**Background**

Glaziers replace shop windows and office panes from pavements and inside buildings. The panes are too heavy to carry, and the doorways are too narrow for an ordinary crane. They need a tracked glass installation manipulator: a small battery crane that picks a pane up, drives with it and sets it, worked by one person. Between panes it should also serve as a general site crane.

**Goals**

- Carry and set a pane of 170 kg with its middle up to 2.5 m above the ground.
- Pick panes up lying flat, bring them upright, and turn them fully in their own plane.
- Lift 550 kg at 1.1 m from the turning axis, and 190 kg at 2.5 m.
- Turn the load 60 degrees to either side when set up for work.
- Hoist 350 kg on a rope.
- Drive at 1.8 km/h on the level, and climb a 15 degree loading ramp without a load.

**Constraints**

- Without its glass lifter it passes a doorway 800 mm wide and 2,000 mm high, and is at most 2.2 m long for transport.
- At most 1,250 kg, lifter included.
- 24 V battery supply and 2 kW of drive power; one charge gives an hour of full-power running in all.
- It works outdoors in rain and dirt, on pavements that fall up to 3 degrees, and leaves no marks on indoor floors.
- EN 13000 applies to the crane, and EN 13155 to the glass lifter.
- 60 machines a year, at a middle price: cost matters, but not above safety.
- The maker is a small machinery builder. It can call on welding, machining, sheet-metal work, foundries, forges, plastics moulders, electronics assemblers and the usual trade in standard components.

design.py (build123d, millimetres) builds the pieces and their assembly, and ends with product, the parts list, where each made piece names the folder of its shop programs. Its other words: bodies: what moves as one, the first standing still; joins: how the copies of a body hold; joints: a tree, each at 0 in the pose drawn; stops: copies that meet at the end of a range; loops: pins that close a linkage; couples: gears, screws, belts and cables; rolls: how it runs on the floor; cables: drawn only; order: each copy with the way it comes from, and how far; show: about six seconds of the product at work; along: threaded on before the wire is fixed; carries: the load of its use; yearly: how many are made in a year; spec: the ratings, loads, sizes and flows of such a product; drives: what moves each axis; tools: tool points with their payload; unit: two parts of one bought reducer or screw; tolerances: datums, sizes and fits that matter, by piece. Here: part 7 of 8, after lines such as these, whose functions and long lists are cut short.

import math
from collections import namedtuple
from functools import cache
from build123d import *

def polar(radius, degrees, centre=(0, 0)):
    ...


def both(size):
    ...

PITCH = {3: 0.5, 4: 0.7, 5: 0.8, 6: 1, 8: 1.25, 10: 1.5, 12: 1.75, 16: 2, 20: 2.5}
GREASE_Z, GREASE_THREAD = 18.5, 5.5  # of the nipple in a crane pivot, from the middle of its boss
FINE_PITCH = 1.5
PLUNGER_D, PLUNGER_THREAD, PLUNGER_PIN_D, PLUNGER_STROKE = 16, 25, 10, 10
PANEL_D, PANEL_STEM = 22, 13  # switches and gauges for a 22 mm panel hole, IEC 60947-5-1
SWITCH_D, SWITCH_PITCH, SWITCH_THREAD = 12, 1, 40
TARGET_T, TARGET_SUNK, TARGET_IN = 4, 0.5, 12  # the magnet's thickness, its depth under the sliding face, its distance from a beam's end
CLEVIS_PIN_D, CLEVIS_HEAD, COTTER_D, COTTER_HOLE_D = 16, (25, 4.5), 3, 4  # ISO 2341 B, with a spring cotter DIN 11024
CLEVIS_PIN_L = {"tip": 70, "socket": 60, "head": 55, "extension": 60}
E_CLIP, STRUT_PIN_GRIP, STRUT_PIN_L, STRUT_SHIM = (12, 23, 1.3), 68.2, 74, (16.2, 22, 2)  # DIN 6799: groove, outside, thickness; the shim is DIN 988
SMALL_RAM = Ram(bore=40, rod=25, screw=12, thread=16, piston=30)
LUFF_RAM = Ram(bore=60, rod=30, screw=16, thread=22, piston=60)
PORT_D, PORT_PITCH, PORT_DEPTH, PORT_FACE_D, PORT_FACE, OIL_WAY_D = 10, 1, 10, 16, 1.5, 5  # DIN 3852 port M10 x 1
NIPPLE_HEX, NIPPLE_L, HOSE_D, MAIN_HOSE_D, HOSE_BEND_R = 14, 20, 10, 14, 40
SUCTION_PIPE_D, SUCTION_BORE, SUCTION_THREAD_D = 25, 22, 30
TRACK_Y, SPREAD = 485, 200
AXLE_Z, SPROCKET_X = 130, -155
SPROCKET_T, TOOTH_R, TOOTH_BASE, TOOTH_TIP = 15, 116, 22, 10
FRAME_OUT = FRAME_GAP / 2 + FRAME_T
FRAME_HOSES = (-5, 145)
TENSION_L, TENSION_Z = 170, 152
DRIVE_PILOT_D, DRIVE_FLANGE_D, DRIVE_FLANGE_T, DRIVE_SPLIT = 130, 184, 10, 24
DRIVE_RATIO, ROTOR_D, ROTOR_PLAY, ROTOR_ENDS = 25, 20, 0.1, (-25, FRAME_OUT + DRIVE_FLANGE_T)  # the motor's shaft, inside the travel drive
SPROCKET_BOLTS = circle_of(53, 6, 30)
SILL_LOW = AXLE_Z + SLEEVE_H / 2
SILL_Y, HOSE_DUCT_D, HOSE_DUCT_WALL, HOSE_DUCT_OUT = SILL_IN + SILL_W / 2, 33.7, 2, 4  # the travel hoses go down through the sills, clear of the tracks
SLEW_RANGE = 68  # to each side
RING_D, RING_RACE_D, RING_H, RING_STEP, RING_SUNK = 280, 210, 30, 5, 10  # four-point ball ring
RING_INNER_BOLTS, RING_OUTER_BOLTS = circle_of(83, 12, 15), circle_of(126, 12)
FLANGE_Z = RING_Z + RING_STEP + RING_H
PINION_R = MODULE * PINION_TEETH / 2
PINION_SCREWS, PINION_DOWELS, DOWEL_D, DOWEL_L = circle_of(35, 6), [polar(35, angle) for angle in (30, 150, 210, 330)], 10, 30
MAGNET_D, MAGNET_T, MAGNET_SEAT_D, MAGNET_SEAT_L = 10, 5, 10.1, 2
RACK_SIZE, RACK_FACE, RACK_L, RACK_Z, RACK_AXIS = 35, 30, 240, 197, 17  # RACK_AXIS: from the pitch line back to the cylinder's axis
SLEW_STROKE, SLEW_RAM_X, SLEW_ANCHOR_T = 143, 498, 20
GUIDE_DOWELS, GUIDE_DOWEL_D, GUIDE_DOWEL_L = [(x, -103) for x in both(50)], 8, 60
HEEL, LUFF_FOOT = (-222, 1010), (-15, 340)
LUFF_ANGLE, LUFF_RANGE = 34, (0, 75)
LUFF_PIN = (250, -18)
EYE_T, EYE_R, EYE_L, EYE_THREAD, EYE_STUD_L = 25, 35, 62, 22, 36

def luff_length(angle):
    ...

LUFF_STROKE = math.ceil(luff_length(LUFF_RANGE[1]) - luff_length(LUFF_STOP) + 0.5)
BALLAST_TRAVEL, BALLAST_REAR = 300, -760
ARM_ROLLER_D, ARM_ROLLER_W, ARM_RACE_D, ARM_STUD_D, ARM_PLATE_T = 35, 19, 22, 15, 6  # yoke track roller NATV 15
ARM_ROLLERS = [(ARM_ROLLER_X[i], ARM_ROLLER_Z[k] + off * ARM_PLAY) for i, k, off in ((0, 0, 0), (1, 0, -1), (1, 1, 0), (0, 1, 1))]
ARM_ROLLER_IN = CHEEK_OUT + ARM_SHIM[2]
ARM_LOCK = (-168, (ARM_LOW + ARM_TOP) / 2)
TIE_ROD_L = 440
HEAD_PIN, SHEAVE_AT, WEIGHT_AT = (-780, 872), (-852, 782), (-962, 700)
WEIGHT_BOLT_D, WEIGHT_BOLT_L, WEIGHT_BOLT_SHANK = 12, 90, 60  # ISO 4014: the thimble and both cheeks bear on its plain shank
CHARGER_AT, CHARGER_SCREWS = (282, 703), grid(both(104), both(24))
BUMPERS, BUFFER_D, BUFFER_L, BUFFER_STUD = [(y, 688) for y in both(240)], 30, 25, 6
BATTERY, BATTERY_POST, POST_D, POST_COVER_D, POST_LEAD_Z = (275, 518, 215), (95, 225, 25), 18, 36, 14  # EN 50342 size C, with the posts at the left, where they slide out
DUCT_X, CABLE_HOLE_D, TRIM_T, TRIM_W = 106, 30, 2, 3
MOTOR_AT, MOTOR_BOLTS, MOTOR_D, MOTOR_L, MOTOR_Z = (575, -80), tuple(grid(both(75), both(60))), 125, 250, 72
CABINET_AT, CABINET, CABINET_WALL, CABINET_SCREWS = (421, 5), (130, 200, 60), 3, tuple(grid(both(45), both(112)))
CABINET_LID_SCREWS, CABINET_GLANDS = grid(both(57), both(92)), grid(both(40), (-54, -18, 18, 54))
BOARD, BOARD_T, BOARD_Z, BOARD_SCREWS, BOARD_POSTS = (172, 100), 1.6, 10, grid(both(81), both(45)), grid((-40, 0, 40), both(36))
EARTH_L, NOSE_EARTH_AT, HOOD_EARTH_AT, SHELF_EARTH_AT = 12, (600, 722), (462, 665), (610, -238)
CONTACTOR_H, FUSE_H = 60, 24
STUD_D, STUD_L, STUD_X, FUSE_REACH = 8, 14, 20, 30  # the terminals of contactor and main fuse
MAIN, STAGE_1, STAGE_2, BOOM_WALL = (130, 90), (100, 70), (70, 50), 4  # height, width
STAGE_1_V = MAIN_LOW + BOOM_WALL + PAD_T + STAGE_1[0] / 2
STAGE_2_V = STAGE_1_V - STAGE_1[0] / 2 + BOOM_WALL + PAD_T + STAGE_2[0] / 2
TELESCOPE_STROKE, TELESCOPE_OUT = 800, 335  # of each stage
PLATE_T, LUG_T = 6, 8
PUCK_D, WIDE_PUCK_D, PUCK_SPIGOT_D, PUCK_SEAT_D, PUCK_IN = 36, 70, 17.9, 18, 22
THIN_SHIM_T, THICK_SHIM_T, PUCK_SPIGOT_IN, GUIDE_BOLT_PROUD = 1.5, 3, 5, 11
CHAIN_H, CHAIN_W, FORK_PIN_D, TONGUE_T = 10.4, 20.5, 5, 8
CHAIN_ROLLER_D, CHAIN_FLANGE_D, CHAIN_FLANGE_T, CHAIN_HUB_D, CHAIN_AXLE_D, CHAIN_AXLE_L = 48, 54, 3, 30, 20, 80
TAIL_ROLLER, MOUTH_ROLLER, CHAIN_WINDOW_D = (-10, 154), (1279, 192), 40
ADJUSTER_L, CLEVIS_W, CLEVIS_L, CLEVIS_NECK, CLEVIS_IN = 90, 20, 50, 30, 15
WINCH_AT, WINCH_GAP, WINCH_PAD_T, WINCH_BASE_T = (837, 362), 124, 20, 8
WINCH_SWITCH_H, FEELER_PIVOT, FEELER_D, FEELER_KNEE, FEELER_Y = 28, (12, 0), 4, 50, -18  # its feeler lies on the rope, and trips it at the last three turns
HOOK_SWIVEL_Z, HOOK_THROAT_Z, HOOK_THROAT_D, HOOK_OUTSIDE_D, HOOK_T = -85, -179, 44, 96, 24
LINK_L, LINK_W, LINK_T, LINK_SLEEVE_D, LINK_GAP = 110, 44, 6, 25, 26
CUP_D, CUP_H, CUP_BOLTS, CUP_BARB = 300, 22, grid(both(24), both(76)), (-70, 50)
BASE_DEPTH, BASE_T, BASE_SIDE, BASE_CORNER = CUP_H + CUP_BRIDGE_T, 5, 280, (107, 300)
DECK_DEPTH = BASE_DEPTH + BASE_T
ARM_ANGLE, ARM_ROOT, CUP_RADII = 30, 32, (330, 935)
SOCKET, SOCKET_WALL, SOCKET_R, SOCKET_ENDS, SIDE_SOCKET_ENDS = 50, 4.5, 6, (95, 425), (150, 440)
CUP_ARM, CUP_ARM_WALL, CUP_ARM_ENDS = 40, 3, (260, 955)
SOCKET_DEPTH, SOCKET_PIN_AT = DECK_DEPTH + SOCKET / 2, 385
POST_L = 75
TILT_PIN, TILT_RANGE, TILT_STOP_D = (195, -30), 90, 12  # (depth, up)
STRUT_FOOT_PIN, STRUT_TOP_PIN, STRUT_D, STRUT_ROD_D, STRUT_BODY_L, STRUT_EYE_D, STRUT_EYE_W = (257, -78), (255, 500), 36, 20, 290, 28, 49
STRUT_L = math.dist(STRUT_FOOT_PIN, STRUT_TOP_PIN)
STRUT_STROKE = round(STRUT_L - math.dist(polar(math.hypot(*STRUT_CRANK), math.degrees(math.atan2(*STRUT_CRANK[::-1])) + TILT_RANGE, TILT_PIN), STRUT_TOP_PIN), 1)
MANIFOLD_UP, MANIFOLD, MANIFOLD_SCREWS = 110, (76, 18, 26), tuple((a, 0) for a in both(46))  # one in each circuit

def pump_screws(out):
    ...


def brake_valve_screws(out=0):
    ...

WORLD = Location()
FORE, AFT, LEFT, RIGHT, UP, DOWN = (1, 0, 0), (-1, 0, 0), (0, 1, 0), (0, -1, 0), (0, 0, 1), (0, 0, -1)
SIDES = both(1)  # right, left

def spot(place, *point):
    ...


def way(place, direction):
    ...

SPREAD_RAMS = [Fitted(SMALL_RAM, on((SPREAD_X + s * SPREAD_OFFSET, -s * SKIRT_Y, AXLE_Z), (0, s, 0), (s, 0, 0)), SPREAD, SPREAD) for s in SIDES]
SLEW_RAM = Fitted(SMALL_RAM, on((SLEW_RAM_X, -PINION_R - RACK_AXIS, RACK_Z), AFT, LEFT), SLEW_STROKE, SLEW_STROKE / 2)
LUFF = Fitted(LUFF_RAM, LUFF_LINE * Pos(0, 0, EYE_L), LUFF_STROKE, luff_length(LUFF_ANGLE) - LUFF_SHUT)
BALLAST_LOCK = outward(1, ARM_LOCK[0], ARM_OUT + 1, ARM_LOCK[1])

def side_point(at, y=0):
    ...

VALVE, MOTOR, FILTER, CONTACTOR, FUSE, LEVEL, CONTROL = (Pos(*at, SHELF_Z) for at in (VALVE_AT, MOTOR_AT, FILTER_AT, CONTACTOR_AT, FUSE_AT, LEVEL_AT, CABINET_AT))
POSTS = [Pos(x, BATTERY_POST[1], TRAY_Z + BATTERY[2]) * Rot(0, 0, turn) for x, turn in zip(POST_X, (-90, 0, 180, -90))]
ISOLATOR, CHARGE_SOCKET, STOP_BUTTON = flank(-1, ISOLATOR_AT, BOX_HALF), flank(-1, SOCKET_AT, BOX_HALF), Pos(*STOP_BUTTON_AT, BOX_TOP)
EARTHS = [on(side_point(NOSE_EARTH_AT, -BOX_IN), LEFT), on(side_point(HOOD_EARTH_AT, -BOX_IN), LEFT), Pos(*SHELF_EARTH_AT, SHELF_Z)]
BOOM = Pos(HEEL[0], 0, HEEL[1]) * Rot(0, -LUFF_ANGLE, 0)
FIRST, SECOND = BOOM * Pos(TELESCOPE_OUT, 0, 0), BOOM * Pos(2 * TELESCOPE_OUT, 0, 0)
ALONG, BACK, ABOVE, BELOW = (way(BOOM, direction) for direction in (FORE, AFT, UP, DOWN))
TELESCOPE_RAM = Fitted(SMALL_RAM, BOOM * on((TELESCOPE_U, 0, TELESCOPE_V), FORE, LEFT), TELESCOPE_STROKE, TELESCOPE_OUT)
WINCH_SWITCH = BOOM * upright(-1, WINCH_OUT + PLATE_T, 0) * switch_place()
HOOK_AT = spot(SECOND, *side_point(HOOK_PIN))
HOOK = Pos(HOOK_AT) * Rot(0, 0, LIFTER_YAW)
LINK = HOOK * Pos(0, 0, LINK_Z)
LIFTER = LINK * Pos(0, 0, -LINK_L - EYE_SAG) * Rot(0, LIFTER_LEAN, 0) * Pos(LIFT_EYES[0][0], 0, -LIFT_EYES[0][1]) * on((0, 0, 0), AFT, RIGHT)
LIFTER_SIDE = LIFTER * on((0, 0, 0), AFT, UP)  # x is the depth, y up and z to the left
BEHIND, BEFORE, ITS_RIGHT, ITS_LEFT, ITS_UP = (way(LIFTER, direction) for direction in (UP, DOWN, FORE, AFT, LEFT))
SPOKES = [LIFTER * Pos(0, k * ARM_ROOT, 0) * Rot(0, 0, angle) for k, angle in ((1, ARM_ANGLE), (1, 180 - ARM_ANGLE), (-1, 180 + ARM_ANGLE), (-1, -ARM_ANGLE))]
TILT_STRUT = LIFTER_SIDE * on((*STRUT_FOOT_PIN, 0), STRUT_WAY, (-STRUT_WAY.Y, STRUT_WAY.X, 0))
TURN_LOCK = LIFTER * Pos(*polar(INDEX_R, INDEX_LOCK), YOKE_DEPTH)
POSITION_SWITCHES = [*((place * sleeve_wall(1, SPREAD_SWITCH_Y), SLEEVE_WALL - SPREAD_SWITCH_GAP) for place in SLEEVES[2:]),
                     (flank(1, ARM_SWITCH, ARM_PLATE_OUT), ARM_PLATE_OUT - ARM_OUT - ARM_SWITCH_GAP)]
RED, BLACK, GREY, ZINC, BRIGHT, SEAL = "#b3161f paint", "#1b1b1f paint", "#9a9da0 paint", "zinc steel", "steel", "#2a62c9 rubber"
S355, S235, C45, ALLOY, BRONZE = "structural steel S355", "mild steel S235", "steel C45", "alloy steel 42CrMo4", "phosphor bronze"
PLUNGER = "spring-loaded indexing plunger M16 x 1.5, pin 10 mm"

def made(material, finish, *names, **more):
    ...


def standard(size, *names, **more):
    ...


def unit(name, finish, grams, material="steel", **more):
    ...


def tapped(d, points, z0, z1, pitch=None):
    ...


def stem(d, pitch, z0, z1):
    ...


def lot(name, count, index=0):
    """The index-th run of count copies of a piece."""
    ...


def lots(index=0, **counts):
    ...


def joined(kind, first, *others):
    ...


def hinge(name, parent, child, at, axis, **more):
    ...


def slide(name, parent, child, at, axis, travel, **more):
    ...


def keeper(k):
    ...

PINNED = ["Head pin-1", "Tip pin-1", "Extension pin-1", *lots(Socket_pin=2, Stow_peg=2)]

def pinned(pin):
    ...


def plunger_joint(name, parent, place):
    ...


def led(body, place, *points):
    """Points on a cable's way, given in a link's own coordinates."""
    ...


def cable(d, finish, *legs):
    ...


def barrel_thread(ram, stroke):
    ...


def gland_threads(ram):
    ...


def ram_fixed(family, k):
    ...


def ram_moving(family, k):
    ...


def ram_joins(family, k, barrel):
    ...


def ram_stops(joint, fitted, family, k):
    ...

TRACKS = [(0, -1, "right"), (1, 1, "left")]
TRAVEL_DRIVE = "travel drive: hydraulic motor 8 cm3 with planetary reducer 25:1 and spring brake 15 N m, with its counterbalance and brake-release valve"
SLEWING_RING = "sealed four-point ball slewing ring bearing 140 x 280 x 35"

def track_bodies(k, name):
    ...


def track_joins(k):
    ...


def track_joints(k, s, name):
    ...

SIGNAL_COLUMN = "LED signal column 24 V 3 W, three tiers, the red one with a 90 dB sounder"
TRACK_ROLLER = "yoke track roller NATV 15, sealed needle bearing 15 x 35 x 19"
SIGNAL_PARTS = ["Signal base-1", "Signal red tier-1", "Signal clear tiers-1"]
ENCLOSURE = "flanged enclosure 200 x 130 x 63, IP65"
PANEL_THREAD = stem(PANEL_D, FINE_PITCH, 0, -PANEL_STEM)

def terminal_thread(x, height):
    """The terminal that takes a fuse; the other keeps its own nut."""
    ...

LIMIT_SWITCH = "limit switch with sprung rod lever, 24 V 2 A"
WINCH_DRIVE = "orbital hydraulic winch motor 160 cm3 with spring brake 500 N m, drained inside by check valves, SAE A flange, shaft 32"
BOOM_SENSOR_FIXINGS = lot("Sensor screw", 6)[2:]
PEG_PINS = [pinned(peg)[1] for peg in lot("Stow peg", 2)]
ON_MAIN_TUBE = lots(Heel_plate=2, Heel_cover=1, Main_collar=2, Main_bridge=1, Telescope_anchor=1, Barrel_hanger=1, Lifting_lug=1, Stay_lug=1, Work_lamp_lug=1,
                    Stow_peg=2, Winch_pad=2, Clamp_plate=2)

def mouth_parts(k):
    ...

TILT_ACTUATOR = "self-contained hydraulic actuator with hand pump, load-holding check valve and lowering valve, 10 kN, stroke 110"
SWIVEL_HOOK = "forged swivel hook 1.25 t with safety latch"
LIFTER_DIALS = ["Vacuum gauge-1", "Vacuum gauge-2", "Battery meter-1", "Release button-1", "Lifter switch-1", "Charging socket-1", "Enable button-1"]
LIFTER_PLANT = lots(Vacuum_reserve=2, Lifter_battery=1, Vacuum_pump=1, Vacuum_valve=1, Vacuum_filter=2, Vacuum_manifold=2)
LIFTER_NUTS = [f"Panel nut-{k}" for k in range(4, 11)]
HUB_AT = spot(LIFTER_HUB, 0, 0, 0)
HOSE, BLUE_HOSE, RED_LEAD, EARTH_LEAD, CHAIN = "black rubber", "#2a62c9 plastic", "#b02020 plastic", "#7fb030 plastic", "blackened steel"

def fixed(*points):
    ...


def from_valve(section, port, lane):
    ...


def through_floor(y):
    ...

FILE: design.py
def track_hose(s, name, section, port):
    """Down through the sill, then in a slack bight under the deck, and out between the track's two runs."""
    lane, y, z = s * (SILL_Y + 6 * port), s * TRACK_Y, FRAME_HOSES[1] + 7 * port
    return cable(HOSE_D, HOSE, from_valve(section, port, lane), through_floor(lane),
                 fixed((DUCT_X, lane, SILL_LOW + 15), (DUCT_X, lane, SILL_LOW - 12), (DUCT_X - 2, lane - s * 13, z - 20), (DUCT_X - 12, s * 135, z - 34), (50, s * 95, z - 28), (FRAME_HOSES[0], s * 135, z - 10)),
                 led(f"{name} frame", WORLD, (FRAME_HOSES[0], y - s * (FRAME_OUT + 45), z), (FRAME_HOSES[0], y - s * FRAME_OUT, z), (-8, y, z), (-45, y + s * 27, z - 12),
                     (SPROCKET_X + 60, y + s * 31, z - 18)))


def over_the_roller(centre, start, end):
    return led("first stage", FIRST, *[side_point(polar((CHAIN_ROLLER_D + CHAIN_H) / 2, start + (end - start) * k / 4, centre)) for k in range(5)])


def on_lifter(*points):
    return led("lifter frame", LIFTER, *points)


def manifold(side, across):
    """Out of the back of the upper (1) or lower manifold."""
    return on_lifter(*[(across, side * MANIFOLD_UP, DECK_DEPTH + MANIFOLD[2] + out) for out in (0, 16)])


def inner_cup_hose(k):
    x, y = CUP_RADII[0] + CUP_BARB[0], CUP_BARB[1]
    s, lower = (1, -1, -1, 1)[k], k > 1
    return cable(8, BLUE_HOSE, led("lifter frame", SPOKES[k], (x, y, CUP_H + 20), (x + 12, y + 6, 80), (340, 64, 108), (392, 15, 122), (362, -38, 112),
                                   (285, -26, 100), (165, 0, 97)),
                 on_lifter(*([(s * 126, -45, 97), (s * 118, 55, 97), (s * 62, 98, 98)] if lower else [(s * 68, 114, 98)])), manifold(1, s * (19 if lower else 31))[::-1])


def outer_cup_hose(k):
    x, y = CUP_RADII[1] + CUP_BARB[0], CUP_BARB[1]
    s, upper = (1, -1, -1, 1)[k], k < 2
    inside = [(along, 12.5, SOCKET_DEPTH) for along in (CUP_ARM_ENDS[1] + 5, CUP_RADII[1], 850, 400, CUP_ARM_ENDS[0], SOCKET_ENDS[0] - 5)]
    return cable(8, BLUE_HOSE, led("lifter frame", SPOKES[k], (x, y, CUP_H + 20), (x + 15, y + 6, 78), (945, 62, 84), (992, 40, 70), *inside),
                 on_lifter(*([(s * 48, 30, 62), (s * 36, -45, 58)] if upper else [(s * 46, -74, 58)]), (s * (17 if upper else 31), MANIFOLD[1] / 2 - MANIFOLD_UP, 52)))


def switch_lead(body, k):
    place, deep = POSITION_SWITCHES[k]
    return led(body, place, *[(0, 0, SWITCH_THREAD + 6 - deep + out) for out in (18, 0)])


def stud(place, side, height):
    return led("chassis", place, (side * STUD_X, 0, height + 10))


def fused(place):
    return led("chassis", place, (0, FUSE_REACH, 38), (0, FUSE_REACH, 14))


def earth(k):
    return led("chassis", EARTHS[k], (0, 0, EARTH_L - 2))


def post(k):
    return led("chassis", POSTS[k], *[(out, 0, POST_LEAD_Z) for out in (POST_D / 2, POST_COVER_D / 2 + 2)])


MOTOR_PLUS, MOTOR_MINUS = (led("chassis", MOTOR, (x, -95, MOTOR_Z + MOTOR_D / 2 + 11)) for x in both(18))
ISOLATOR_BACK = [led("chassis", ISOLATOR, (x, 0, -PANEL_STEM), (x, 0, -PANEL_STEM - 22)) for x in both(5)]


def luffed(angle):
    return {"luff cylinder": luff_length(angle) - luff_length(LUFF_ANGLE), "hook swing": LUFF_ANGLE - angle}


product = {
    "name": "Tracked mini crane with vacuum glass lifter",
    "yearly": 60,
    "pieces": {
        # Screws and studs that have no lock nut go in with medium thread lock
        **standard("flanged bronze bush ISO 4379 25 x 30 x 20", "Luff bush", "Heel bush", material="bronze", finish="bronze", grams=42),
        **standard("flanged bronze bush ISO 4379 25 x 30 x 20, self-lubricating", "Drum bush", "Hub bush", material="bronze", finish="bronze", grams=42),
        **standard("plain bronze bush ISO 4379 25 x 30 x 20, self-lubricating", "Roller bush", "Idler bush", material="bronze", finish="bronze", grams=37),
        **standard("bronze thrust washer 25.2 x 44 x 2, self-lubricating", "Axle washer", material="bronze", finish="bronze", grams=17),
        **standard("radial shaft seal 25 x 35 x 5 with dust lip, NBR", "Axle seal", material="rubber NBR", finish="black rubber", grams=5),
        "Grease nipple": unit("grease nipple DIN 71412 A M6", ZINC, 3, threads=stem(6, 1, 0, -GREASE_THREAD)),
        **made(S235, ZINC, "Pin keeper"),
        **standard("ISO4017 M10x20", "Pin bolt"),
        **standard("ISO4017 M6x10", "Keeper bolt"),
        "Plunger body": unit(PLUNGER, ZINC, 40, threads=stem(PLUNGER_D, FINE_PITCH, 0, PLUNGER_THREAD)),
        "Plunger pin": unit(PLUNGER, "black plastic", 45),
        **standard("ISO4035 M16x1.5", "Plunger nut"),
        "Position switch": unit("magnetic proximity switch M12 x 1, 6 mm, make contact, 24 V, IP67", "nickel", 30, "brass",
                                threads=stem(SWITCH_D, SWITCH_PITCH, 0, SWITCH_THREAD)),
        **standard("ISO4035 M12x1", "Switch nut"),
        **standard(f"MAGNET {MAGNET_D}x{TARGET_T}", "Switch magnet"),
        **{f"{use.title()} pin": unit(f"clevis pin ISO 2341 B {CLEVIS_PIN_D} x {length}" + ", with two cotter holes" * (use == "extension"), ZINC, round(16 + 1.55 * length))
           for use, length in CLEVIS_PIN_L.items()},
        "Spring cotter": unit(f"R-clip (spring cotter) DIN 11024, wire {COTTER_D} mm", ZINC, 8, "spring steel", flexible=True),
        "Panel nut": unit("panel nut M22 x 1.5", "black plastic", 2, "PA6", threads=tapped(PANEL_D, [(0, 0)], 0, 6, FINE_PITCH)),
        **made(S355, BLACK, "Ram cap"),
        **made("ductile iron", BLACK, "Ram gland", threads=gland_threads(SMALL_RAM)),
        **made("ductile iron", BRIGHT, "Ram piston"),
        **standard("ORING 35x3", "Ram gland seal", material="rubber NBR"),
        "Ram back-up ring": unit("back-up ring ISO 3601-4 T2 (angle cut) 35.1 x 40 x 1.4, PTFE", "white plastic", 0.9, "PTFE", flexible=True),
        "Ram piston seal": unit("double-acting piston seal 40 x 29 x 4.2, polyurethane on an NBR ring, 250 bar", SEAL, 3, "rubber PU"),
        "Ram guide ring": unit("slit guide ring 40 x 37 x 5.6, glass-filled acetal", "black plastic", 1.5, "acetal (POM)", flexible=True),
        "Ram rod seal": unit("rod seal 25 x 32 x 5, polyurethane U-ring, 400 bar", SEAL, 2, "rubber PU"),
        "Ram wiper": unit("rod wiper 25 x 32 x 5, NBR in a steel case", "black rubber", 6, "rubber NBR"),
        **standard("ISO4762 M12x30", "Ram piston screw"),
        "Ram screw seal": unit("bonded seal 12.7 x 18 x 1.5, steel with an NBR lip", ZINC, 1.3),
        "Hose nipple": unit("hydraulic straight adaptor M10 x 1, 24 degree cone", ZINC, 25, threads=stem(PORT_D, PORT_PITCH, 0, 2 - PORT_DEPTH)),
        "Port nipple": unit("weld-on hose nipple 10 mm, 24 degree cone, saddled for 50 mm tube, 400 bar", BLACK, 18),
        "Port elbow": unit("weld-on hose elbow 10 mm, 24 degree cone, saddled for 70 mm tube, 400 bar", BLACK, 35),
        "Holding valve": unit("banjo dual counterbalance valve M10 x 1, set to 220 bar on the cap side and 80 on the rod side, pilot ratio 4:1, with pressure sensor", ZINC, 700,
                              threads=stem(PORT_D, PORT_PITCH, 0, 2 - PORT_DEPTH)),
        **made(S355, RED, "Sleeve", "Front sleeve", "Sill", "Sill cap", "Hose duct", "Skirt", "Belly plate", "Deck", "Slew anchor", "Bearer"),
        **made(S355, BLACK, "Frame outer plate", "Frame inner plate", "Frame roof", "Frame rib", "Frame spacer", "Spread beam", "Spread yoke", "Idler fork",
               "Fork bridge", "Idler wheel", "Idler hub"),
        **made(S355, BLACK, "Spread barrel", threads=barrel_thread(SMALL_RAM, SPREAD)),
        **made(S355, BLACK, "Slew barrel", threads=barrel_thread(SMALL_RAM, SLEW_STROKE)),
        **made(C45, "chrome", "Spread rod", "Slew rod"),
        **made(C45, ZINC, "Track roller"),
        **made(ALLOY, "chrome", "Roller axle", "Idler axle"),
        **made(ALLOY, BRIGHT, "Slew rack"),
        **made("wear steel 450 HB", "#6c6a68 paint", "Sprocket"),
        **made(BRONZE, "bronze", "Rack guide"),
        **made(S235, ZINC, "Sensor strap"),
        "Rubber track": unit("non-marking rubber track 130 x 72 x 39 with steel cords", "#b9bcc0 rubber", 16000, "rubber"),
        "Travel motor": unit(TRAVEL_DRIVE, "#9aa3ab paint", 4200),
        "Travel rotor": unit(TRAVEL_DRIVE, BRIGHT, 200),
        "Travel hub": unit(TRAVEL_DRIVE, "#6c6a68 paint", 4400, threads=tapped(10, SPROCKET_BOLTS, SPROCKET_T / 2, DRIVE_SPLIT - 0.2)),
        "Slewing ring inner": unit(SLEWING_RING, BRIGHT, 4400),
        "Slewing ring outer": unit(SLEWING_RING, RED, 6000, threads=tapped(10, RING_OUTER_BOLTS, RING_STEP + RING_H, RING_STEP)),
        **{name: unit("steel-filled epoxy grout for slewing rings, 130 MPa, cast in place", "#4a4c50 plastic", grams, "steel-filled epoxy")
           for name, grams in (("Inner ring bed", 60), ("Outer ring bed", 85))},
        "Slew sensor": unit("Hall rotary encoder for the slew angle, 24 V, 0.5 to 4.5 V", "black plastic", 40, "PBT-GF30"),
        **standard("ISO4017 M12x25", "Roller bolt"),
        **standard("ISO4017 M12x25", "Idler bolt", finish="blackened steel"),
        **standard("ISO4017 M10x20", "Fork bolt", finish="blackened steel"),
        **standard("ISO4017 M12x35", "Slew ram bolt"),
        **standard("ISO7089 M12", "Ram washer"),
        **standard("ISO4017 M12x20", "Spread ram bolt"),
        **standard("ISO4017 M12x35", "Spread rod bolt"),
        **standard("ISO4017 M12x110", "Yoke bolt"),
        **standard(f"ROD M16x{TENSION_L}", "Tension rod"),
        **standard("ISO4032 M16", "Tension nut"),
        **standard("ISO4017 M10x20", "Drive bolt"),
        **standard("ISO4762 M10x30", "Sprocket screw"),
        **standard("ISO4762 M10x35", "Ring screw"),
        **standard("ISO4762 M10x60", "Guide screw"),
        **standard(f"ISO2338 {GUIDE_DOWEL_D}x{GUIDE_DOWEL_L}", "Guide dowel"),
        **standard("ISO4762 M5x12", "Strap screw"),
        **standard("ISO4762 M4x8", "Sensor screw"),
        **standard("ROD M12x40", "Rack stud"),
        **made(S355, RED, "Column flange", "Column cheek", "Column back", "Column boss", "Knuckle socket", "Knuckle spigot", "Knuckle arm", "Knuckle cheek",
               "Head cheek", "Head plate", "Head spigot"),
        **made("wear steel 450 HB", RED, "Ballast arm"),
        **made(S235, RED, "Lamp bracket", "Receiver plate", "Ballast core", "Inner slab", "Outer slab"),
        **made(S235, GREY, "Arm guide plate", "Head lever"),
        **made(S355, BLACK, "Hook weight"),
        **made(S235, BLACK, "Weight core", "Limit ring"),
        "Hoist limit switch": unit("radio anti-two-block switch with pull cord and its own cell, supervised, IP67", "black plastic", 120, "PBT-GF30"),
        **standard("ISO4762 M4x8", "Limit switch screw"),
        **standard("ISO4017 M16x70", "Hook bolt"),
        **made(ALLOY, BRIGHT, "Slew pinion"),
        **made(ALLOY, ZINC, "Column pin", "Arm stud"),
        **made(C45, ZINC, "Sheave sleeve"),
        "Arm roller": unit(TRACK_ROLLER, BRIGHT, 76),
        "Arm roller race": unit(TRACK_ROLLER, BRIGHT, 29),
        "Arm guide washer": unit("thick washer DIN 7349 15 x 36 x 6", ZINC, 40),
        "Arm washer": unit("shim ring DIN 988 15 x 21 x 1", BRIGHT, 1.3),
        "Arm stud washer": unit("large washer ISO 7093 8.4 x 24 x 2", ZINC, 6),
        "Head sheave": unit("rope sheave 180 x 29.5 for 6 mm rope, cast polyamide, with a self-lubricating bronze bush of 25 mm bore", "black plastic", 830, "PA6"),
        **made(S355, ZINC, "Luff eye", "Rod boss"),
        **made(S355, BLACK, "Luff cap", "Cap eye"),
        **made(S355, BLACK, "Luff barrel", threads=barrel_thread(LUFF_RAM, LUFF_STROKE)),
        **made("ductile iron", BLACK, "Luff gland", threads=gland_threads(LUFF_RAM)),
        **made("ductile iron", BRIGHT, "Luff piston"),
        **made(C45, "chrome", "Luff rod"),
        **standard("ORING 55x3", "Luff gland seal", material="rubber NBR"),
        "Luff back-up ring": unit("back-up ring ISO 3601-4 T2 (angle cut) 55.1 x 60 x 1.4, PTFE", "white plastic", 1.3, "PTFE", flexible=True),
        "Luff piston seal": unit("double-acting piston seal 60 x 49 x 4.2, polyurethane on an NBR ring, 250 bar", SEAL, 4.5, "rubber PU"),
        "Luff guide ring": unit("slit guide ring 60 x 57 x 5.6, glass-filled acetal", "black plastic", 2.3, "acetal (POM)", flexible=True),
        "Luff rod seal": unit("rod seal 30 x 37 x 5, polyurethane U-ring, 400 bar", SEAL, 2.5, "rubber PU"),
        "Luff wiper": unit("rod wiper 30 x 37 x 5, NBR in a steel case", "black rubber", 4, "rubber NBR"),
        "Signal base": unit(SIGNAL_COLUMN, "#d9dde3 plastic", 120, "PC", threads=stem(PANEL_D, FINE_PITCH, 0, -PANEL_STEM)),
        "Signal red tier": unit(SIGNAL_COLUMN, "#a01030 plastic", 70, "PC"),
        "Signal clear tiers": unit(SIGNAL_COLUMN, "#d9dde3 plastic", 180, "PC"),
        "Radio receiver": unit("radio remote control receiver 24 V, CAN, with safety stop relay 10 A and a channel for the hoist limit switch", "#3a3a3e plastic", 400, "PC"),
        **standard("MAGNET 10x5", "Slew magnet"),
        **standard("ISO4762 M16x30", "Luff piston screw"),
        "Luff screw seal": unit("bonded seal 16.7 x 24 x 1.5, steel with an NBR lip", ZINC, 2.4),
        **standard(f"ROD M16x{EYE_STUD_L}", "Luff stud"),
        **standard(f"ISO2338 {DOWEL_D}x{DOWEL_L}", "Pinion dowel"),
        **standard("ISO4017 M10x35", "Column bolt"),
        **standard("ISO4762 M12x35", "Pinion screw"),
        **standard("ISO7380 M6x12", "Bracket screw"),
        **standard("ISO4762 M4x8", "Receiver screw"),
        **standard("ISO4017 M8x16", "Arm guide bolt"),
        **standard("ISO4762 M10x12", "Arm stop screw"),
        **standard(f"ROD M16x{TIE_ROD_L}", "Tie rod"),
        **standard("ISO4032 M16", "Tie nut"),
        **standard("ISO7040 M16", "Tie lock nut", "Knuckle nut", "Head nut"),
        **standard("ISO4017 M16x80", "Knuckle bolt", "Head bolt"),
        "Weight bolt": unit(f"hexagon bolt with plain shank, ISO 4014 M{WEIGHT_BOLT_D} x {WEIGHT_BOLT_L}, class 8.8", ZINC, 94,
                            threads=stem(WEIGHT_BOLT_D, PITCH[WEIGHT_BOLT_D], -WEIGHT_BOLT_SHANK, -WEIGHT_BOLT_L)),
        **standard(f"ISO7040 M{WEIGHT_BOLT_D}", "Weight nut"),
        **made(S235, RED, "Box floor", "Floor rim", "Side rail", "Box rear wall", "Bulkhead", "Battery stop", "Hood", "Hood eye", "Seam hoop", "Nose skin",
               "Nose right side", "Nose left side"),
        **made(S235, BLACK, "Tank back", "Tank front", "Tank end", "Tank lid", "Grab rail"),
        **made(S235, ZINC, "Shelf"),
        **made("stainless steel 304", "stainless steel", "Seam strip", "Corner strip"),
        **made("FR4", "green", "Control board"),
        "Battery": unit("flooded lead-acid battery 12 V 225 Ah, EN 50342 size C, with float plugs for central watering", "black plastic", 62000, "PP"),
        "Post cover": unit("push-on rubber cover for a battery post", "black rubber", 15, "rubber EPDM"),
        "Water coupling": unit("quick coupling for battery watering, panel mount M22 x 1.5", "#2a62c9 plastic", 25, "PP", threads=PANEL_THREAD),
        "Buffer": unit("rubber buffer 30 x 25 with M6 stud", "black rubber", 25, "rubber", threads=stem(6, 1, 0, -BUFFER_STUD)),
        **{name: unit("rubber edge trim, U-section, cut to length", "black rubber", 20, "rubber EPDM") for name in ("Wall trim", "Floor trim", "Shelf trim")},
        "Shelf grommet": unit("open rubber grommet for a 30 mm hole", "black rubber", 4, "rubber EPDM"),
        "Valve block": unit("proportional valve block, eight sections: lock valves for slew and spread, spools open to tank at rest for the others; relief valve 170 bar and dump valve, coils 24 V 0.8 A", "blackened steel", 19000),
        "Pump motor": unit("DC pump motor 24 V 2 kW with foot and thermal cut-out 130 C", BLACK, 14500,
                           threads=[{"male": False, "d": 8, "pitch": PITCH[8], "from": spot(place, 0, 0, 0), "to": spot(place, 0, 0, -14)} for place in pump_screws(0)]),
        "Gear pumps": unit("two-stage gear pump with coupling and port elbows, inlet G3/4: 2.2 cm3 to 170 bar, and 5.5 cm3 that unloads at 45 bar", "aluminium", 2600, "aluminium"),
        "Pressure filter": unit("pressure filter 250 bar, 10 micron, with two swivel elbows", "#30508a paint", 2200),
        "Return filter": unit("tank-top return filter, 25 micron", "aluminium", 600, "aluminium"),
        "Suction pipe": unit("suction pipe 25 mm with swivel elbow for 19 mm hose, M30 x 1.5", ZINC, 560, threads=stem(SUCTION_THREAD_D, FINE_PITCH, 0, -10)),
        "Breather": unit("filler cap with breather, M22 x 1.5", "black plastic", 40, "PA6", threads=PANEL_THREAD),
        "Drain nipple": unit("weld-in hose nipple 10 mm with drain cock", BLACK, 25),
        "Drain clip": unit("hose clip 12 mm with M5 stud", ZINC, 20, threads=stem(5, 0.8, 0, -8)),
        "Contactor": unit("DC contactor 24 V 150 A, coil 0.5 A", "black plastic", 450, "PBT-GF30", threads=terminal_thread(-STUD_X, CONTACTOR_H)),
        "Main fuse": unit("bolt-down fuse 150 A 32 V in its holder", "black plastic", 120, "PBT-GF30", threads=terminal_thread(STUD_X, FUSE_H)),
        **{name: unit(f"terminal fuse {amps} A 32 V on its M8 link", "black plastic", 40, "PBT-GF30", threads=tapped(STUD_D, [(0, 0)], 0, 8))
           for name, amps in (("Charger fuse", 30), ("Control fuse", 20))},

        "Level sensor": unit("two-channel inclinometer for the chassis, 24 V, CAN", "black plastic", 80, "PBT-GF30"),
        "Cabinet": unit(ENCLOSURE, "#c9cacc plastic", 330, "PC", threads=tapped(4, CABINET_LID_SCREWS, CABINET[2],
                                                                                CABINET[2] - 12) + tapped(3, [(y, x) for x, y in BOARD_SCREWS], BOARD_Z, 2)),
        "Cabinet lid": unit("lid for the enclosure 200 x 130, with eight membrane grommets", "#c9cacc plastic", 90, "PC"),
        "Charger": unit("sealed battery charger, 230 V to 24 V 25 A, with mains fuse 6.3 A, thermal cut-out and drive interlock contact 10 A", "aluminium", 1900, "aluminium",
                        threads=tapped(5, CHARGER_SCREWS, 0, 10)),
        "Charge socket": unit("mains inlet 230 V 16 A with earth contact, cord grip and flap, IP44", "black plastic", 220, "PA6"),
        "Isolator": unit("battery isolator switch 24 V 200 A", "black plastic", 150, "PBT-GF30", threads=PANEL_THREAD),
        "Emergency stop button": unit("emergency stop button, two break contacts 24 V 10 A", "#d0353a plastic", 45, "PC", threads=PANEL_THREAD),
        "Rail clip": unit("pipe clip 20 mm with M6 boss", ZINC, 55, threads=tapped(6, [(0, 0)], 0, 8)),
        "Rail knob": unit("push-in rubber knob for 20 mm tube", "#23284a rubber", 20, "rubber"),
        "Rail plug": unit("rubber end plug for 20 mm tube", "black rubber", 4, "rubber"),
        **standard("ROD M8x32", "Floor stud"),
        **standard("ROD M8x16", "Tank stud"),
        **standard("ISO4032 M8", "Floor nut", "Shelf nut"),
        **standard(f"ROD M6x{EARTH_L}", "Earth stud"),
        **standard("ISO7089 M6", "Earth washer"),
        **standard("ISO4032 M6", "Earth nut"),
        **standard("ISO4035 M6", "Buffer nut"),
        **standard("ISO4032 M5", "Nose nut", "Corner nut"),
        **standard("ISO4017 M8x16", "Side rail bolt"),
        **standard("ISO4017 M8x20", "Shelf bolt"),
        **standard("ISO7380 M6x10", "Shelf screw", "Strip screw"),
        **standard("ISO7380 M6x8", "Top screw", "Side screw", "Rail clip screw"),
        **standard("ISO7380 M5x10", "Charger screw", "Corner screw"),
        **standard("ISO4762 M8x30", "Pump screw"),
        **standard("ISO4762 M6x10", "Filter screw"),
        **standard("ISO4762 M5x10", "Unit screw"),
        **standard("ISO4762 M5x12", "Socket screw"),
        **standard("ISO4762 M4x12", "Cabinet lid screw"),
        **standard("ISO4762 M3x8", "Board screw"),
        **made(S355, RED, "Main tube", "First stage tube", "Second stage tube", "Heel plate", "Heel cover", "Main collar", "Stage collar", "Main bridge",
               "Stage bridge", "Tip plate",
               "Telescope anchor", "Barrel hanger", "Lifting lug", "Stay lug", "Work lamp lug", "Stow peg", "Winch pad", "Clamp plate", "Wire post", "Chain lug",
               "Chain bar", "Hand extension"),
        **made(S355, BLACK, "Extension sleeve", "Winch foot", "Winch cap cheek", "Winch motor cheek", "Drum tube", "Drum flange", "Drum boss", "Drum hub", "Winch cap"),
        **made(S355, BLACK, "Telescope barrel"),
        **made(S355, BLACK, "Barrel mouth", threads=barrel_thread(SMALL_RAM, TELESCOPE_STROKE)),
        **made(S355, ZINC, "Rod eye", "Eye spacer", "Chain anchor", "Chain clevis", "Winch tie"),
        **made(S235, ZINC, "Rope guide", "Winch guard", "Main pad stop", "Stage pad stop"),
        **made(S235, GREY, "Winch base", "Winch lever", "Switch arm"),
        **made(C45, "chrome", "Telescope rod"),
        **made(ALLOY, ZINC, "Boom pin", "Hook pin", "Mouth axle", "Rod eye pin"),
        **made(BRONZE, "bronze", "Tail roller", "Mouth roller"),
        **made("acetal (POM)", "white plastic", "Thin puck", "Thick puck", "Wide puck", "Mouth pad"),
        "Guide bolt": unit("socket set screw M16 x 1.5 with polyamide tip", ZINC, 32, threads=stem(16, FINE_PITCH, GUIDE_BOLT_PROUD, -PLATE_T - BOOM_WALL)),
        **standard("ISO4035 M16x1.5", "Guide nut"),
        **{f"{name} puck shim": unit(f"pack of shim washers {PUCK_SEAT_D} x {d}, in leaves of 0.25 and 0.5 mm, {pack} mm as drawn", "stainless steel", grams, "stainless steel")
           for name, d, pack, grams in (("Thin", PUCK_D, THIN_SHIM_T, 9), ("Thick", PUCK_D, THICK_SHIM_T, 18), ("Wide", WIDE_PUCK_D, THICK_SHIM_T, 85))},
        "Work lamp": unit("LED work lamp 24 V 10 W on a swivel strap", "#c9cacc paint", 250, "aluminium"),
        "Hose clamp": unit("twin hose clamp DIN 3015, two tiers, 10 mm", "black plastic", 25, "PP"),
        "Boom angle sensor": unit("inclinometer, absolute encoder for the boom angle, 24 V, 0.5 to 4.5 V", "black plastic", 120, "PBT-GF30"),
        "Boom length sensor": unit("draw-wire potentiometer 1.25 m for the boom length, 0.5 to 4.5 V", "black plastic", 400, "PBT-GF30"),
        "Winch motor": unit(WINCH_DRIVE, BLACK, 7500,
                            threads=[{"male": False, "d": 8, "pitch": PITCH[8], "from": spot(place, 0, 0, 0), "to": spot(place, 0, 0, -13)} for place in brake_valve_screws()]),
        "Winch brake valve": unit("flanged counterbalance valve for an orbital motor, set to 210 bar, pilot ratio 4:1, with brake-release shuttle valve", BLACK, 1100),
        **standard("ISO4762 M8x50", "Brake valve screw"),
        "Winch shaft": unit(WINCH_DRIVE, BRIGHT, 780),
        "Winch key": unit("parallel key DIN 6885 A 10 x 8 x 56", BRIGHT, 34),
        "Rope clamp": unit("rope clamp plate for 6 mm wire rope, M6", ZINC, 24),
        **standard("ISO10642 M6x16", "Rope clamp screw"),
        "Winch rope": unit("steel wire rope 6 mm, rotation-resistant, 30 m, with a pressed thimble eye", "blackened steel", 4500),
        "Winch stay": unit("locking gas spring 190 mm with eyes", "chrome", 130),
        "Winch switch": unit(LIMIT_SWITCH, "#c9cacc plastic", 90, "PBT-GF30"),
        "Rope feeler": unit(LIMIT_SWITCH, "stainless steel", 75, "stainless steel"),
        **standard(f"ISO2338 {CHAIN_AXLE_D}x{CHAIN_AXLE_L}", "Tail axle"),
        **standard("ISO7380 M8x12", "Work lamp screw"),
        **standard("ISO7380 M6x8", "Pad stop screw"),
        **standard("ISO7380 M6x12", "Switch arm screw"),
        **standard("ISO7380 M6x16", "Rope guide screw", "Winch lever screw"),
        **standard("ISO4762 M5x10", "Winch switch screw"),
        **standard("ISO4762 M6x12", "Winch cap screw"),
        **standard("ISO4762 M12x25", "Winch motor screw"),
        **standard("ISO4017 M6x40", "Hose clamp bolt"),
        **standard("ISO4017 M8x16", "Chain anchor bolt"),
        **standard("ISO4017 M8x20", "Winch tie bolt"),
        **standard("ISO4017 M8x25", "Stay bolt"),
        **standard("ISO4017 M10x30", "Winch bolt"),
        **standard(f"ISO4017 M10x{ADJUSTER_L}", "Chain adjuster"),
        **standard("ISO4032 M10", "Chain adjuster nut"),
        **standard("ISO4017 M12x35", "Telescope ram bolt"),
        **standard("ROD M12x40", "Rod eye stud"),
        **made(S355, RED, "Lift bar", "Lift head", "Strut lug", "Tilt side", "Tilt stop", "Tilt back plate", "Lifter hub", "Index disc", "Lifter base", "Lifter spider",
               "Arm socket", "Side socket", "Cup arm"),
        **made(S235, RED, "Rail strut", "Rail post", "Hand rail"),
        **made(S355, BLACK, "Cup bridge"),
        **made(S355, ZINC, "Link plate", "Inner cup sleeve", "Outer cup sleeve"),
        **made(C45, ZINC, "Link sleeve"),
        **made(ALLOY, ZINC, "Tilt pin", "Spindle"),
        **made("stainless steel 304", "stainless steel", "Upper cover", "Lower cover"),
        "Hook eye": unit(SWIVEL_HOOK, ZINC, 650),
        "Hook": unit(SWIVEL_HOOK, ZINC, 1100),
        "Suction cup": unit("suction cup 300 mm, EPDM on aluminium, with filter screen, 100 kg at -0.65 bar", "#3d3e42 rubber", 1500, "aluminium",
                            threads=tapped(8, CUP_BOLTS, CUP_H, CUP_H - 12)),
        "Thin cup ring": unit("rubber washer 16 x 36 x 5", "black rubber", 6, "rubber EPDM"),
        "Thick cup ring": unit("rubber washer 16 x 36 x 10", "black rubber", 12, "rubber EPDM"),
        "Tilt strut": unit(TILT_ACTUATOR, ZINC, 2100),
        "Tilt strut rod": unit(TILT_ACTUATOR, "chrome", 950),
        "Cover post": unit("hexagon spacer M5 x 75, male and female", ZINC, 30, threads=stem(5, 0.8, 0, -BASE_T) + tapped(5, [(0, 0)], POST_L, POST_L - 12)),
        "Vacuum reserve": unit("vacuum reservoir 0.4 litre, with a check valve in its pump port", "aluminium", 350, "aluminium"),
        "Lifter battery": unit("sealed lead battery 12 V 7 Ah in a flanged case, with fuse 10 A", "black plastic", 2500, "ABS"),
        "Vacuum pump": unit("twin-head diaphragm vacuum pump 12 V 4 A", "aluminium", 900, "aluminium"),
        "Vacuum valve": unit("twin latching 3/2 solenoid valve 12 V 0.5 A, grip and release, with vacuum switches and buzzer", "black plastic", 300, "PBT-GF30"),
        "Vacuum filter": unit("vacuum filter with water trap and drain, for 8 mm hose", "clear", 70, "PC"),
        "Vacuum manifold": unit("vacuum manifold with six push-in ports", "aluminium", 80, "aluminium"),
        "Vacuum gauge": unit("vacuum gauge 50 mm, 0 to -1 bar, panel mount", "#3a3532 plastic", 70, "ABS", threads=PANEL_THREAD),
        "Battery meter": unit("battery meter 12 V, panel mount", "white plastic", 40, "ABS", threads=PANEL_THREAD),
        "Release button": unit("push button 22 mm, 12 V 2 A", "#a01a22 plastic", 20, "PC", threads=PANEL_THREAD),
        "Indicator lamp": unit("press-in LED indicator 8 mm, 12 V 20 mA", "#d8d060 plastic", 2, "PC"),
        "Enable button": unit("flush push button 22 mm, 12 V 2 A", "black plastic", 20, "PC", threads=PANEL_THREAD),
        "Charging socket": unit("charging socket 22 mm with cap, 12 V 2 A", "#d9dde3 plastic", 15, "PC", threads=PANEL_THREAD),
        "Lifter switch": unit("rotary switch 22 mm, off, on and grip, 12 V 10 A", "#d9dde3 plastic", 25, "PC", threads=PANEL_THREAD),
        **standard("ISO4017 M16x60", "Link bolt"),
        **standard("ISO7040 M16", "Link nut"),
        "Strut pin": unit(f"clevis pin {CLEVIS_PIN_D} x {STRUT_PIN_L}, grooved for DIN 6799 {E_CLIP[0]}", ZINC, 130),
        **standard(f"DIN6799 {E_CLIP[0]}", "Strut clip"),
        "Strut shim": unit("shim DIN 988 16 x 22 x 2", ZINC, 3),
        **standard("ISO4017 M8x20", "Cup bolt"),
        **standard("ISO7089 M10", "Cup washer"),
        **standard("ISO4017 M10x70", "Inner cup bolt"),
        **standard("ISO4017 M10x65", "Outer cup bolt"),
        **standard("ISO4762 M5x10", "Plant screw"),
        **standard("ISO7380 M5x10", "Cover screw"),
    },
    "bodies": {
        "chassis": [],
        **{body: copies for k, s, name in TRACKS for body, copies in track_bodies(k, name).items()},
        "rack": ["Slew rack-1", "Rack stud-1", "Slew rod-1", *ram_moving("Ram", 3)],
        "column": [*lots(Slewing_ring_outer=1, Outer_ring_bed=1, Column_flange=1, Column_cheek=2, Column_back=1, Column_bolt=12, Slew_pinion=1, Pinion_screw=6, Pinion_dowel=4,
                         Slew_magnet=1, Column_pin=2, Lamp_bracket=1,
                         Bracket_screw=4, Receiver_plate=1, Radio_receiver=1, Receiver_screw=2, Arm_roller_race=8, Arm_guide_plate=2, Arm_guide_bolt=8, Arm_washer=8,
                         Arm_stud=8, Arm_stud_washer=8, Arm_guide_washer=2, Plunger_body=1, Plunger_nut=1, Panel_nut=1),
                   "Position switch-3", "Switch nut-3", *SIGNAL_PARTS, *keeper(1), *keeper(2)],
        "luff barrel": [*ram_fixed("Luff", 1), *lots(Luff_barrel=1, Cap_eye=1, Column_boss=1, Luff_bush=2), "Holding valve-2", "Grease nipple-1"],
        "luff rod": [*ram_moving("Luff", 1), *lots(Luff_rod=1, Rod_boss=1, Luff_eye=1, Luff_stud=1), "Grease nipple-2", *lot("Luff bush", 2, 1)],
        **{f"arm roller {k}": [f"Arm roller-{k}"] for k in range(1, 9)},
        "ballast lock": ["Plunger pin-1"],
        "ballast": [*lots(Ballast_core=1, Inner_slab=2, Ballast_arm=2, Outer_slab=2, Arm_stop_screw=4, Tie_rod=2, Tie_nut=2, Tie_lock_nut=4),
                    *lots(Knuckle_socket=1, Knuckle_spigot=1, Knuckle_arm=1, Knuckle_cheek=2, Knuckle_bolt=3, Knuckle_nut=3),
                    *lots(Head_cheek=2, Head_plate=1, Head_spigot=1, Head_lever=2, Sheave_sleeve=2, Hook_weight=2, Head_bolt=1, Head_nut=2, Weight_bolt=1, Weight_nut=1),
                    *lots(Weight_core=1, Hook_bolt=1, Limit_ring=1, Hoist_limit_switch=1, Limit_switch_screw=2),
                    *pinned("Head pin-1"), "Switch magnet-3"],
        "head sheave": ["Head sheave-1"],
        "boom": ["Main tube-1", *ON_MAIN_TUBE, "Column boss-2", *[f"Grease nipple-{k}" for k in (3, 12, 13, 14, 15)], *keeper(3), *mouth_parts(0), *ram_fixed("Ram", 4), "Holding valve-1",
                 "Ram washer-2", *pinned("Extension pin-1"), *PEG_PINS, *BOOM_SENSOR_FIXINGS,
                 *lots(Heel_bush=2, Boom_pin=1, Work_lamp=1, Work_lamp_screw=1, Hand_extension=1, Extension_sleeve=1, Hose_clamp=2,
                       Hose_clamp_bolt=2,
                       Boom_angle_sensor=1, Boom_length_sensor=1, Chain_anchor=1, Chain_anchor_bolt=2, Chain_adjuster=1, Chain_adjuster_nut=3,
                       Chain_clevis=1, Telescope_barrel=1, Barrel_mouth=1,
                       Telescope_ram_bolt=1, Winch_base=1, Winch_foot=1, Winch_bolt=4, Winch_cap_cheek=1, Winch_motor_cheek=1, Winch_tie=3, Winch_guard=1,
                       Winch_tie_bolt=6, Winch_cap=1,
                       Winch_cap_screw=3, Winch_motor=1, Winch_motor_screw=2, Winch_brake_valve=1, Brake_valve_screw=2, Winch_lever=1, Winch_lever_screw=2, Winch_stay=1, Stay_bolt=2, Switch_arm=1,
                       Switch_arm_screw=2,
                       Winch_switch=1, Winch_switch_screw=2)],
        "first stage": [*lots(First_stage_tube=1, Stage_collar=2, Stage_bridge=1, Wire_post=1, Wide_puck=1, Wide_puck_shim=1, Thin_puck=3, Thin_puck_shim=3, Tail_axle=1, Mouth_axle=1), *keeper(7),
                        *mouth_parts(1),
                        *ram_moving("Ram", 4), *lots(Telescope_rod=1, Rod_eye=1, Rod_eye_stud=1, Eye_spacer=2, Rod_eye_pin=1), *keeper(8)],
        "second stage": [*lots(Second_stage_tube=1, Tip_plate=2, Hook_pin=1, Chain_lug=1, Chain_bar=1, Thick_puck=1, Thick_puck_shim=1), *lots(1, Thin_puck=3, Thin_puck_shim=3), *keeper(4),
                         *pinned("Tip pin-1")],
        "tail roller": ["Tail roller-1"],
        "mouth roller": ["Mouth roller-1"],
        "drum": lots(Drum_tube=1, Drum_flange=2, Drum_boss=1, Drum_bush=1, Drum_hub=1, Winch_rope=1, Rope_clamp=2, Rope_clamp_screw=2, Winch_shaft=1, Winch_key=1),
        "rope feeler": ["Rope feeler-1"],
        "hook eye": ["Hook eye-1"],
        "hook": lots(Hook=1, Link_plate=2, Link_sleeve=2, Link_bolt=2, Link_nut=2),
        "lift bar": [*lots(Lift_bar=1, Lift_head=1, Strut_lug=2), *lots(1, Strut_pin=1, Strut_clip=1), "Strut shim-1"],
        "tilt yoke": [*lots(Tilt_side=2, Tilt_back_plate=1, Tilt_stop=1, Tilt_pin=1, Spindle=1, Strut_pin=1, Strut_clip=1), *keeper(5), *keeper(6),
                      "Plunger body-2"],
        "strut body": ["Tilt strut-1"],
        "strut rod": ["Tilt strut rod-1"],
        "rotation lock": ["Plunger pin-2"],
        "lifter frame": [*LIFTER_PLANT, *LIFTER_DIALS, *LIFTER_NUTS, *lot("Indicator lamp", 2), *pinned("Socket pin-1"), *pinned("Socket pin-2"),
                         *lots(Lifter_hub=1, Hub_bush=2, Index_disc=1, Lifter_base=1, Lifter_spider=1, Arm_socket=4, Side_socket=2, Rail_strut=2, Rail_post=2,
                               Hand_rail=2, Cup_arm=4, Suction_cup=8, Cup_bridge=8, Cup_bolt=32,
                               Thin_cup_ring=4, Thick_cup_ring=4, Inner_cup_sleeve=4, Outer_cup_sleeve=4, Cup_washer=8, Inner_cup_bolt=4, Outer_cup_bolt=4,
                               Plant_screw=18, Cover_post=8, Upper_cover=1, Lower_cover=1, Cover_screw=8)],
    },
    "joins": [
        *[join for sill in lot("Sill", 2) for join in joined("weld", sill, *lots(Sleeve=2, Front_sleeve=2), "Deck-1", "Slew anchor-1", *lot("Bearer", 2))],
        *[join for k in range(2) for join in joined("weld", f"Sill-{k + 1}", *lots(k, Sill_cap=2, Skirt=1, Hose_duct=1))],
        *joined("weld", "Belly plate-1", *lot("Skirt", 2)), *joined("press", "Deck-1", *lot("Guide dowel", 2)),
        *track_joins(0), *track_joins(1),
        *ram_joins("Ram", 1, "Spread barrel-1"), *ram_joins("Ram", 2, "Spread barrel-2"), *ram_joins("Ram", 3, "Slew barrel-1"),
        *joined("weld", "Column flange-1", *lots(Column_cheek=2, Column_back=1)), *joined("weld", "Column back-1", *lot("Column cheek", 2)),
        ["Slew magnet-1", "Slew pinion-1", "glue"], ["Switch magnet-3", "Ballast arm-2", "glue"], *joined("press", "Slew pinion-1", *lot("Pinion dowel", 4)),
        *ram_joins("Luff", 1, "Luff barrel-1"),
        *joined("weld", "Cap eye-1", "Column boss-1", "Luff cap-1"), *joined("press", "Column boss-1", *lot("Luff bush", 2)),
        ["Luff eye-1", "Rod boss-1", "weld"], *joined("press", "Rod boss-1", *lot("Luff bush", 2, 1)),
        *joined("weld", "Knuckle socket-1", *lot("Knuckle cheek", 2)), *joined("weld", "Head plate-1", "Head spigot-1", *lot("Head cheek", 2)),
        *joined("weld", "Weight core-1", *lot("Hook weight", 2)),
        *[[*pinned(pin)[::-1], "snap"] for pin in PINNED],
        *joined("weld", "Box floor-1", "Floor rim-1", "Box rear wall-1", "Bulkhead-1", "Battery stop-1", *lot("Floor stud", 4)),
        *[[battery, "Box floor-1", "rests"] for battery in lot("Battery", 2)],
        *[join for k in range(2) for join in joined("press", f"Battery-{k + 1}", *lot("Post cover", 2, k))],
        *joined("weld", "Tank back-1", "Tank front-1", "Tank lid-1", *lots(Tank_end=2, Drain_nipple=1)), *[[stud, "Tank back-1", "weld"] for stud in lot("Tank stud", 4)],
        *joined("weld", "Tank front-1", "Tank lid-1", *lot("Tank end", 2)),
        *joined("weld", "Tank lid-1", *lot("Tank end", 2)), *joined("weld", "Nose skin-1", "Nose right side-1", "Nose left side-1"), ["Hood eye-1", "Hood-1", "weld"],
        *[[stud, sheet, "weld"] for stud, sheet in zip(lot("Earth stud", 3), ("Nose right side-1", "Hood-1", "Shelf-1"))],
        *joined("clamp", "Grab rail-1", *lot("Rail clip", 2)), *joined("press", "Grab rail-1", "Rail knob-1", "Rail plug-1"),
        *joined("weld", "Main tube-1", *ON_MAIN_TUBE), *joined("weld", "Column boss-2", *lot("Heel plate", 2)),
        *joined("weld", "Telescope anchor-1", *lot("Heel plate", 2)),
        *joined("weld", "Main bridge-1", *lot("Main collar", 2)), *joined("press", "Column boss-2", *lot("Heel bush", 2)),
        *joined("weld", "First stage tube-1", *lot("Stage collar", 2)), *joined("weld", "Stage bridge-1", *lot("Stage collar", 2)),
        *joined("weld", "Second stage tube-1", *lots(Tip_plate=2, Chain_lug=1, Chain_bar=1)),
        ["Tail axle-1", "First stage tube-1", "press"], ["Wire post-1", "Stage collar-2", "weld"],
        *ram_joins("Ram", 4, "Telescope barrel-1"), ["Barrel mouth-1", "Telescope barrel-1", "weld"], ["Extension sleeve-1", "Hand extension-1", "weld"],
        *joined("weld", "Winch foot-1", "Winch cap cheek-1", "Winch motor cheek-1"), *joined("weld", "Drum flange-1", "Drum tube-1", "Drum boss-1"),
        *joined("weld", "Drum flange-2", "Drum tube-1", "Drum hub-1"), ["Drum bush-1", "Drum boss-1", "press"], ["Winch rope-1", "Drum tube-1", "linked"],
        ["Link sleeve-1", "Hook-1", "linked"], *joined("weld", "Lift bar-1", *lots(Lift_head=1, Strut_lug=2)),
        *joined("weld", "Tilt back plate-1", *lot("Tilt side", 2)), *joined("weld", "Tilt stop-1", *lot("Tilt side", 2)),
        *joined("weld", "Lifter base-1", *lots(Lifter_hub=1, Arm_socket=4, Side_socket=2, Rail_strut=2)), ["Index disc-1", "Lifter hub-1", "weld"],
        *joined("press", "Lifter hub-1", *lot("Hub bush", 2)), *joined("press", "Lower cover-1", *lot("Indicator lamp", 2)),
        *[join for k in (1, 2) for join in (*joined("weld", f"Hand rail-{k}", *lot("Rail strut", 2), f"Rail post-{k}"), [f"Rail post-{k}", f"Side socket-{k}", "weld"])],
        ["Hand rail-1", "Hand rail-2", "weld"], *joined("weld", "Lifter spider-1", *lots(Lifter_hub=1, Arm_socket=4, Side_socket=2)),
    ],
    "joints": [
        *[joint for track in TRACKS for joint in track_joints(*track)],
        slide("slew rack", "chassis", "rack", (0, -PINION_R - RACK_AXIS, RACK_Z), AFT, list(both(SLEW_STROKE / 2))),
        hinge("slew", "chassis", "column", (0, 0, FLANGE_Z), UP, range=list(both(SLEW_RANGE))),
        hinge("luff foot", "column", "luff barrel", side_point(LUFF_FOOT), RIGHT),
        slide("luff cylinder", "luff barrel", "luff rod", spot(LUFF.gland, 0, 0, 0), LUFF.axis, [-LUFF.out, LUFF.stroke - LUFF.out]),
        *[hinge(f"arm roller {4 * k + n + 1}", "column", f"arm roller {4 * k + n + 1}", side_point(at, s * (ARM_ROLLER_IN + ARM_ROLLER_W / 2)), LEFT)
          for k, s in enumerate(SIDES) for n, at in enumerate(ARM_ROLLERS)],
        plunger_joint("ballast lock", "column", BALLAST_LOCK),
        slide("ballast", "column", "ballast", side_point(ARM_LOCK), FORE, [0, BALLAST_TRAVEL], after={"ballast lock": PLUNGER_STROKE},
              holds_by=["Plunger pin-1", "Ballast arm-2"]),
        hinge("head sheave", "ballast", "head sheave", side_point(SHEAVE_AT), LEFT),
        hinge("luff", "column", "boom", side_point(HEEL), RIGHT),  # LUFF_RANGE, by the controller and the cylinder's stroke
        slide("telescope", "boom", "first stage", spot(BOOM, 600, 0, STAGE_1_V), ALONG, [-TELESCOPE_OUT, TELESCOPE_STROKE - TELESCOPE_OUT]),
        slide("second stage", "first stage", "second stage", spot(FIRST, 800, 0, STAGE_2_V), ALONG, [-TELESCOPE_OUT, TELESCOPE_STROKE - TELESCOPE_OUT]),
        hinge("tail roller", "first stage", "tail roller", spot(FIRST, *side_point(TAIL_ROLLER)), LEFT),
        hinge("mouth roller", "first stage", "mouth roller", spot(FIRST, *side_point(MOUTH_ROLLER)), LEFT),
        hinge("winch", "boom", "drum", spot(BOOM, *side_point(WINCH_AT)), LEFT),
        # The feeler sinks with the rope as the drum empties; on the full drum it can only be lifted
        hinge("rope feeler", "boom", "rope feeler", spot(WINCH_SWITCH, *FEELER_PIVOT, WINCH_SWITCH_H), LEFT, range=[0, 3], holds_by="load"),
        hinge("hook swing", "second stage", "hook eye", HOOK_AT, RIGHT, slack=True),
        hinge("hook swivel", "hook eye", "hook", spot(HOOK, 0, 0, HOOK_SWIVEL_Z), UP, slack=True),
        hinge("lifter swing", "hook", "lift bar", spot(LINK, 0, 0, -LINK_L), ITS_RIGHT, slack=True),
        plunger_joint("rotation lock", "tilt yoke", TURN_LOCK),
        hinge("tilt", "lift bar", "tilt yoke", spot(LIFTER_SIDE, *TILT_PIN, 0), ITS_LEFT),  # TILT_RANGE, by the strut's stroke
        hinge("strut foot", "tilt yoke", "strut body", spot(TILT_STRUT, 0, 0, 0), ITS_LEFT),
        slide("tilt strut", "strut body", "strut rod", spot(TILT_STRUT, 0, 0, STRUT_BODY_L), way(TILT_STRUT, UP), [-STRUT_STROKE, 0],
              holds_by=["Tilt strut-1", "Tilt strut rod-1"]),
        hinge("rotation", "tilt yoke", "lifter frame", HUB_AT, BEFORE, after={"rotation lock": PLUNGER_STROKE}, holds_by=["Plunger pin-2", "Index disc-1"]),
    ],
    "stops": [
        *ram_stops("right spread", SPREAD_RAMS[0], "Ram", 1), *ram_stops("left spread", SPREAD_RAMS[1], "Ram", 2), *ram_stops("slew rack", SLEW_RAM, "Ram", 3),
        *ram_stops("luff cylinder", LUFF, "Luff", 1),
        {"joint": "ballast", "at": 0, "between": ["Arm stop screw-1", "Arm guide plate-1"]},
        {"joint": "ballast", "at": BALLAST_TRAVEL, "between": ["Arm stop screw-2", "Arm guide plate-1"]},
        *ram_stops("telescope", TELESCOPE_RAM, "Ram", 4),
        {"joint": "tilt strut", "at": 0, "between": ["Tilt stop-1", "Lift bar-1"]},
        {"joint": "tilt strut", "at": -STRUT_STROKE, "between": ["Tilt strut rod-1", "Tilt strut-1"]},
    ],
    "loops": [
        {"between": ["luff rod", "boom"], "at": spot(BOOM, *side_point(LUFF_PIN)), "axis": RIGHT},
        {"between": ["strut rod", "lift bar"], "at": spot(TILT_STRUT, 0, 0, STRUT_L), "axis": ITS_LEFT},
    ],
    "couples": [
        *[{"follows": f"{name} idler", "drive": f"{name} track", "between": [f"Sprocket-{k + 1}", f"Idler wheel-{k + 1}"], "belt": f"Rubber track-{k + 1}"} for k, s,
          name in TRACKS],
        *[{"follows": f"{name} roller {n + 1}", "drive": f"{name} track", "between": [f"Sprocket-{k + 1}", f"Track roller-{4 * k + n + 1}"],
           "belt": f"Rubber track-{k + 1}"}
          for k, s, name in TRACKS for n in range(4)],
        *[{"follows": f"{name} travel rotor", "drive": f"{name} track", "ratio": -DRIVE_RATIO, "between": [f"Travel rotor-{k + 1}", f"Travel hub-{k + 1}"], "unit": True}
          for k, s, name in TRACKS],
        {"follows": "slew", "drive": "slew rack", "ratio": -1 / math.radians(PINION_R), "between": ["Slew pinion-1", "Slew rack-1"]},
        {"follows": "second stage", "drive": "telescope", "ratio": 1, "cable": True},
    ],
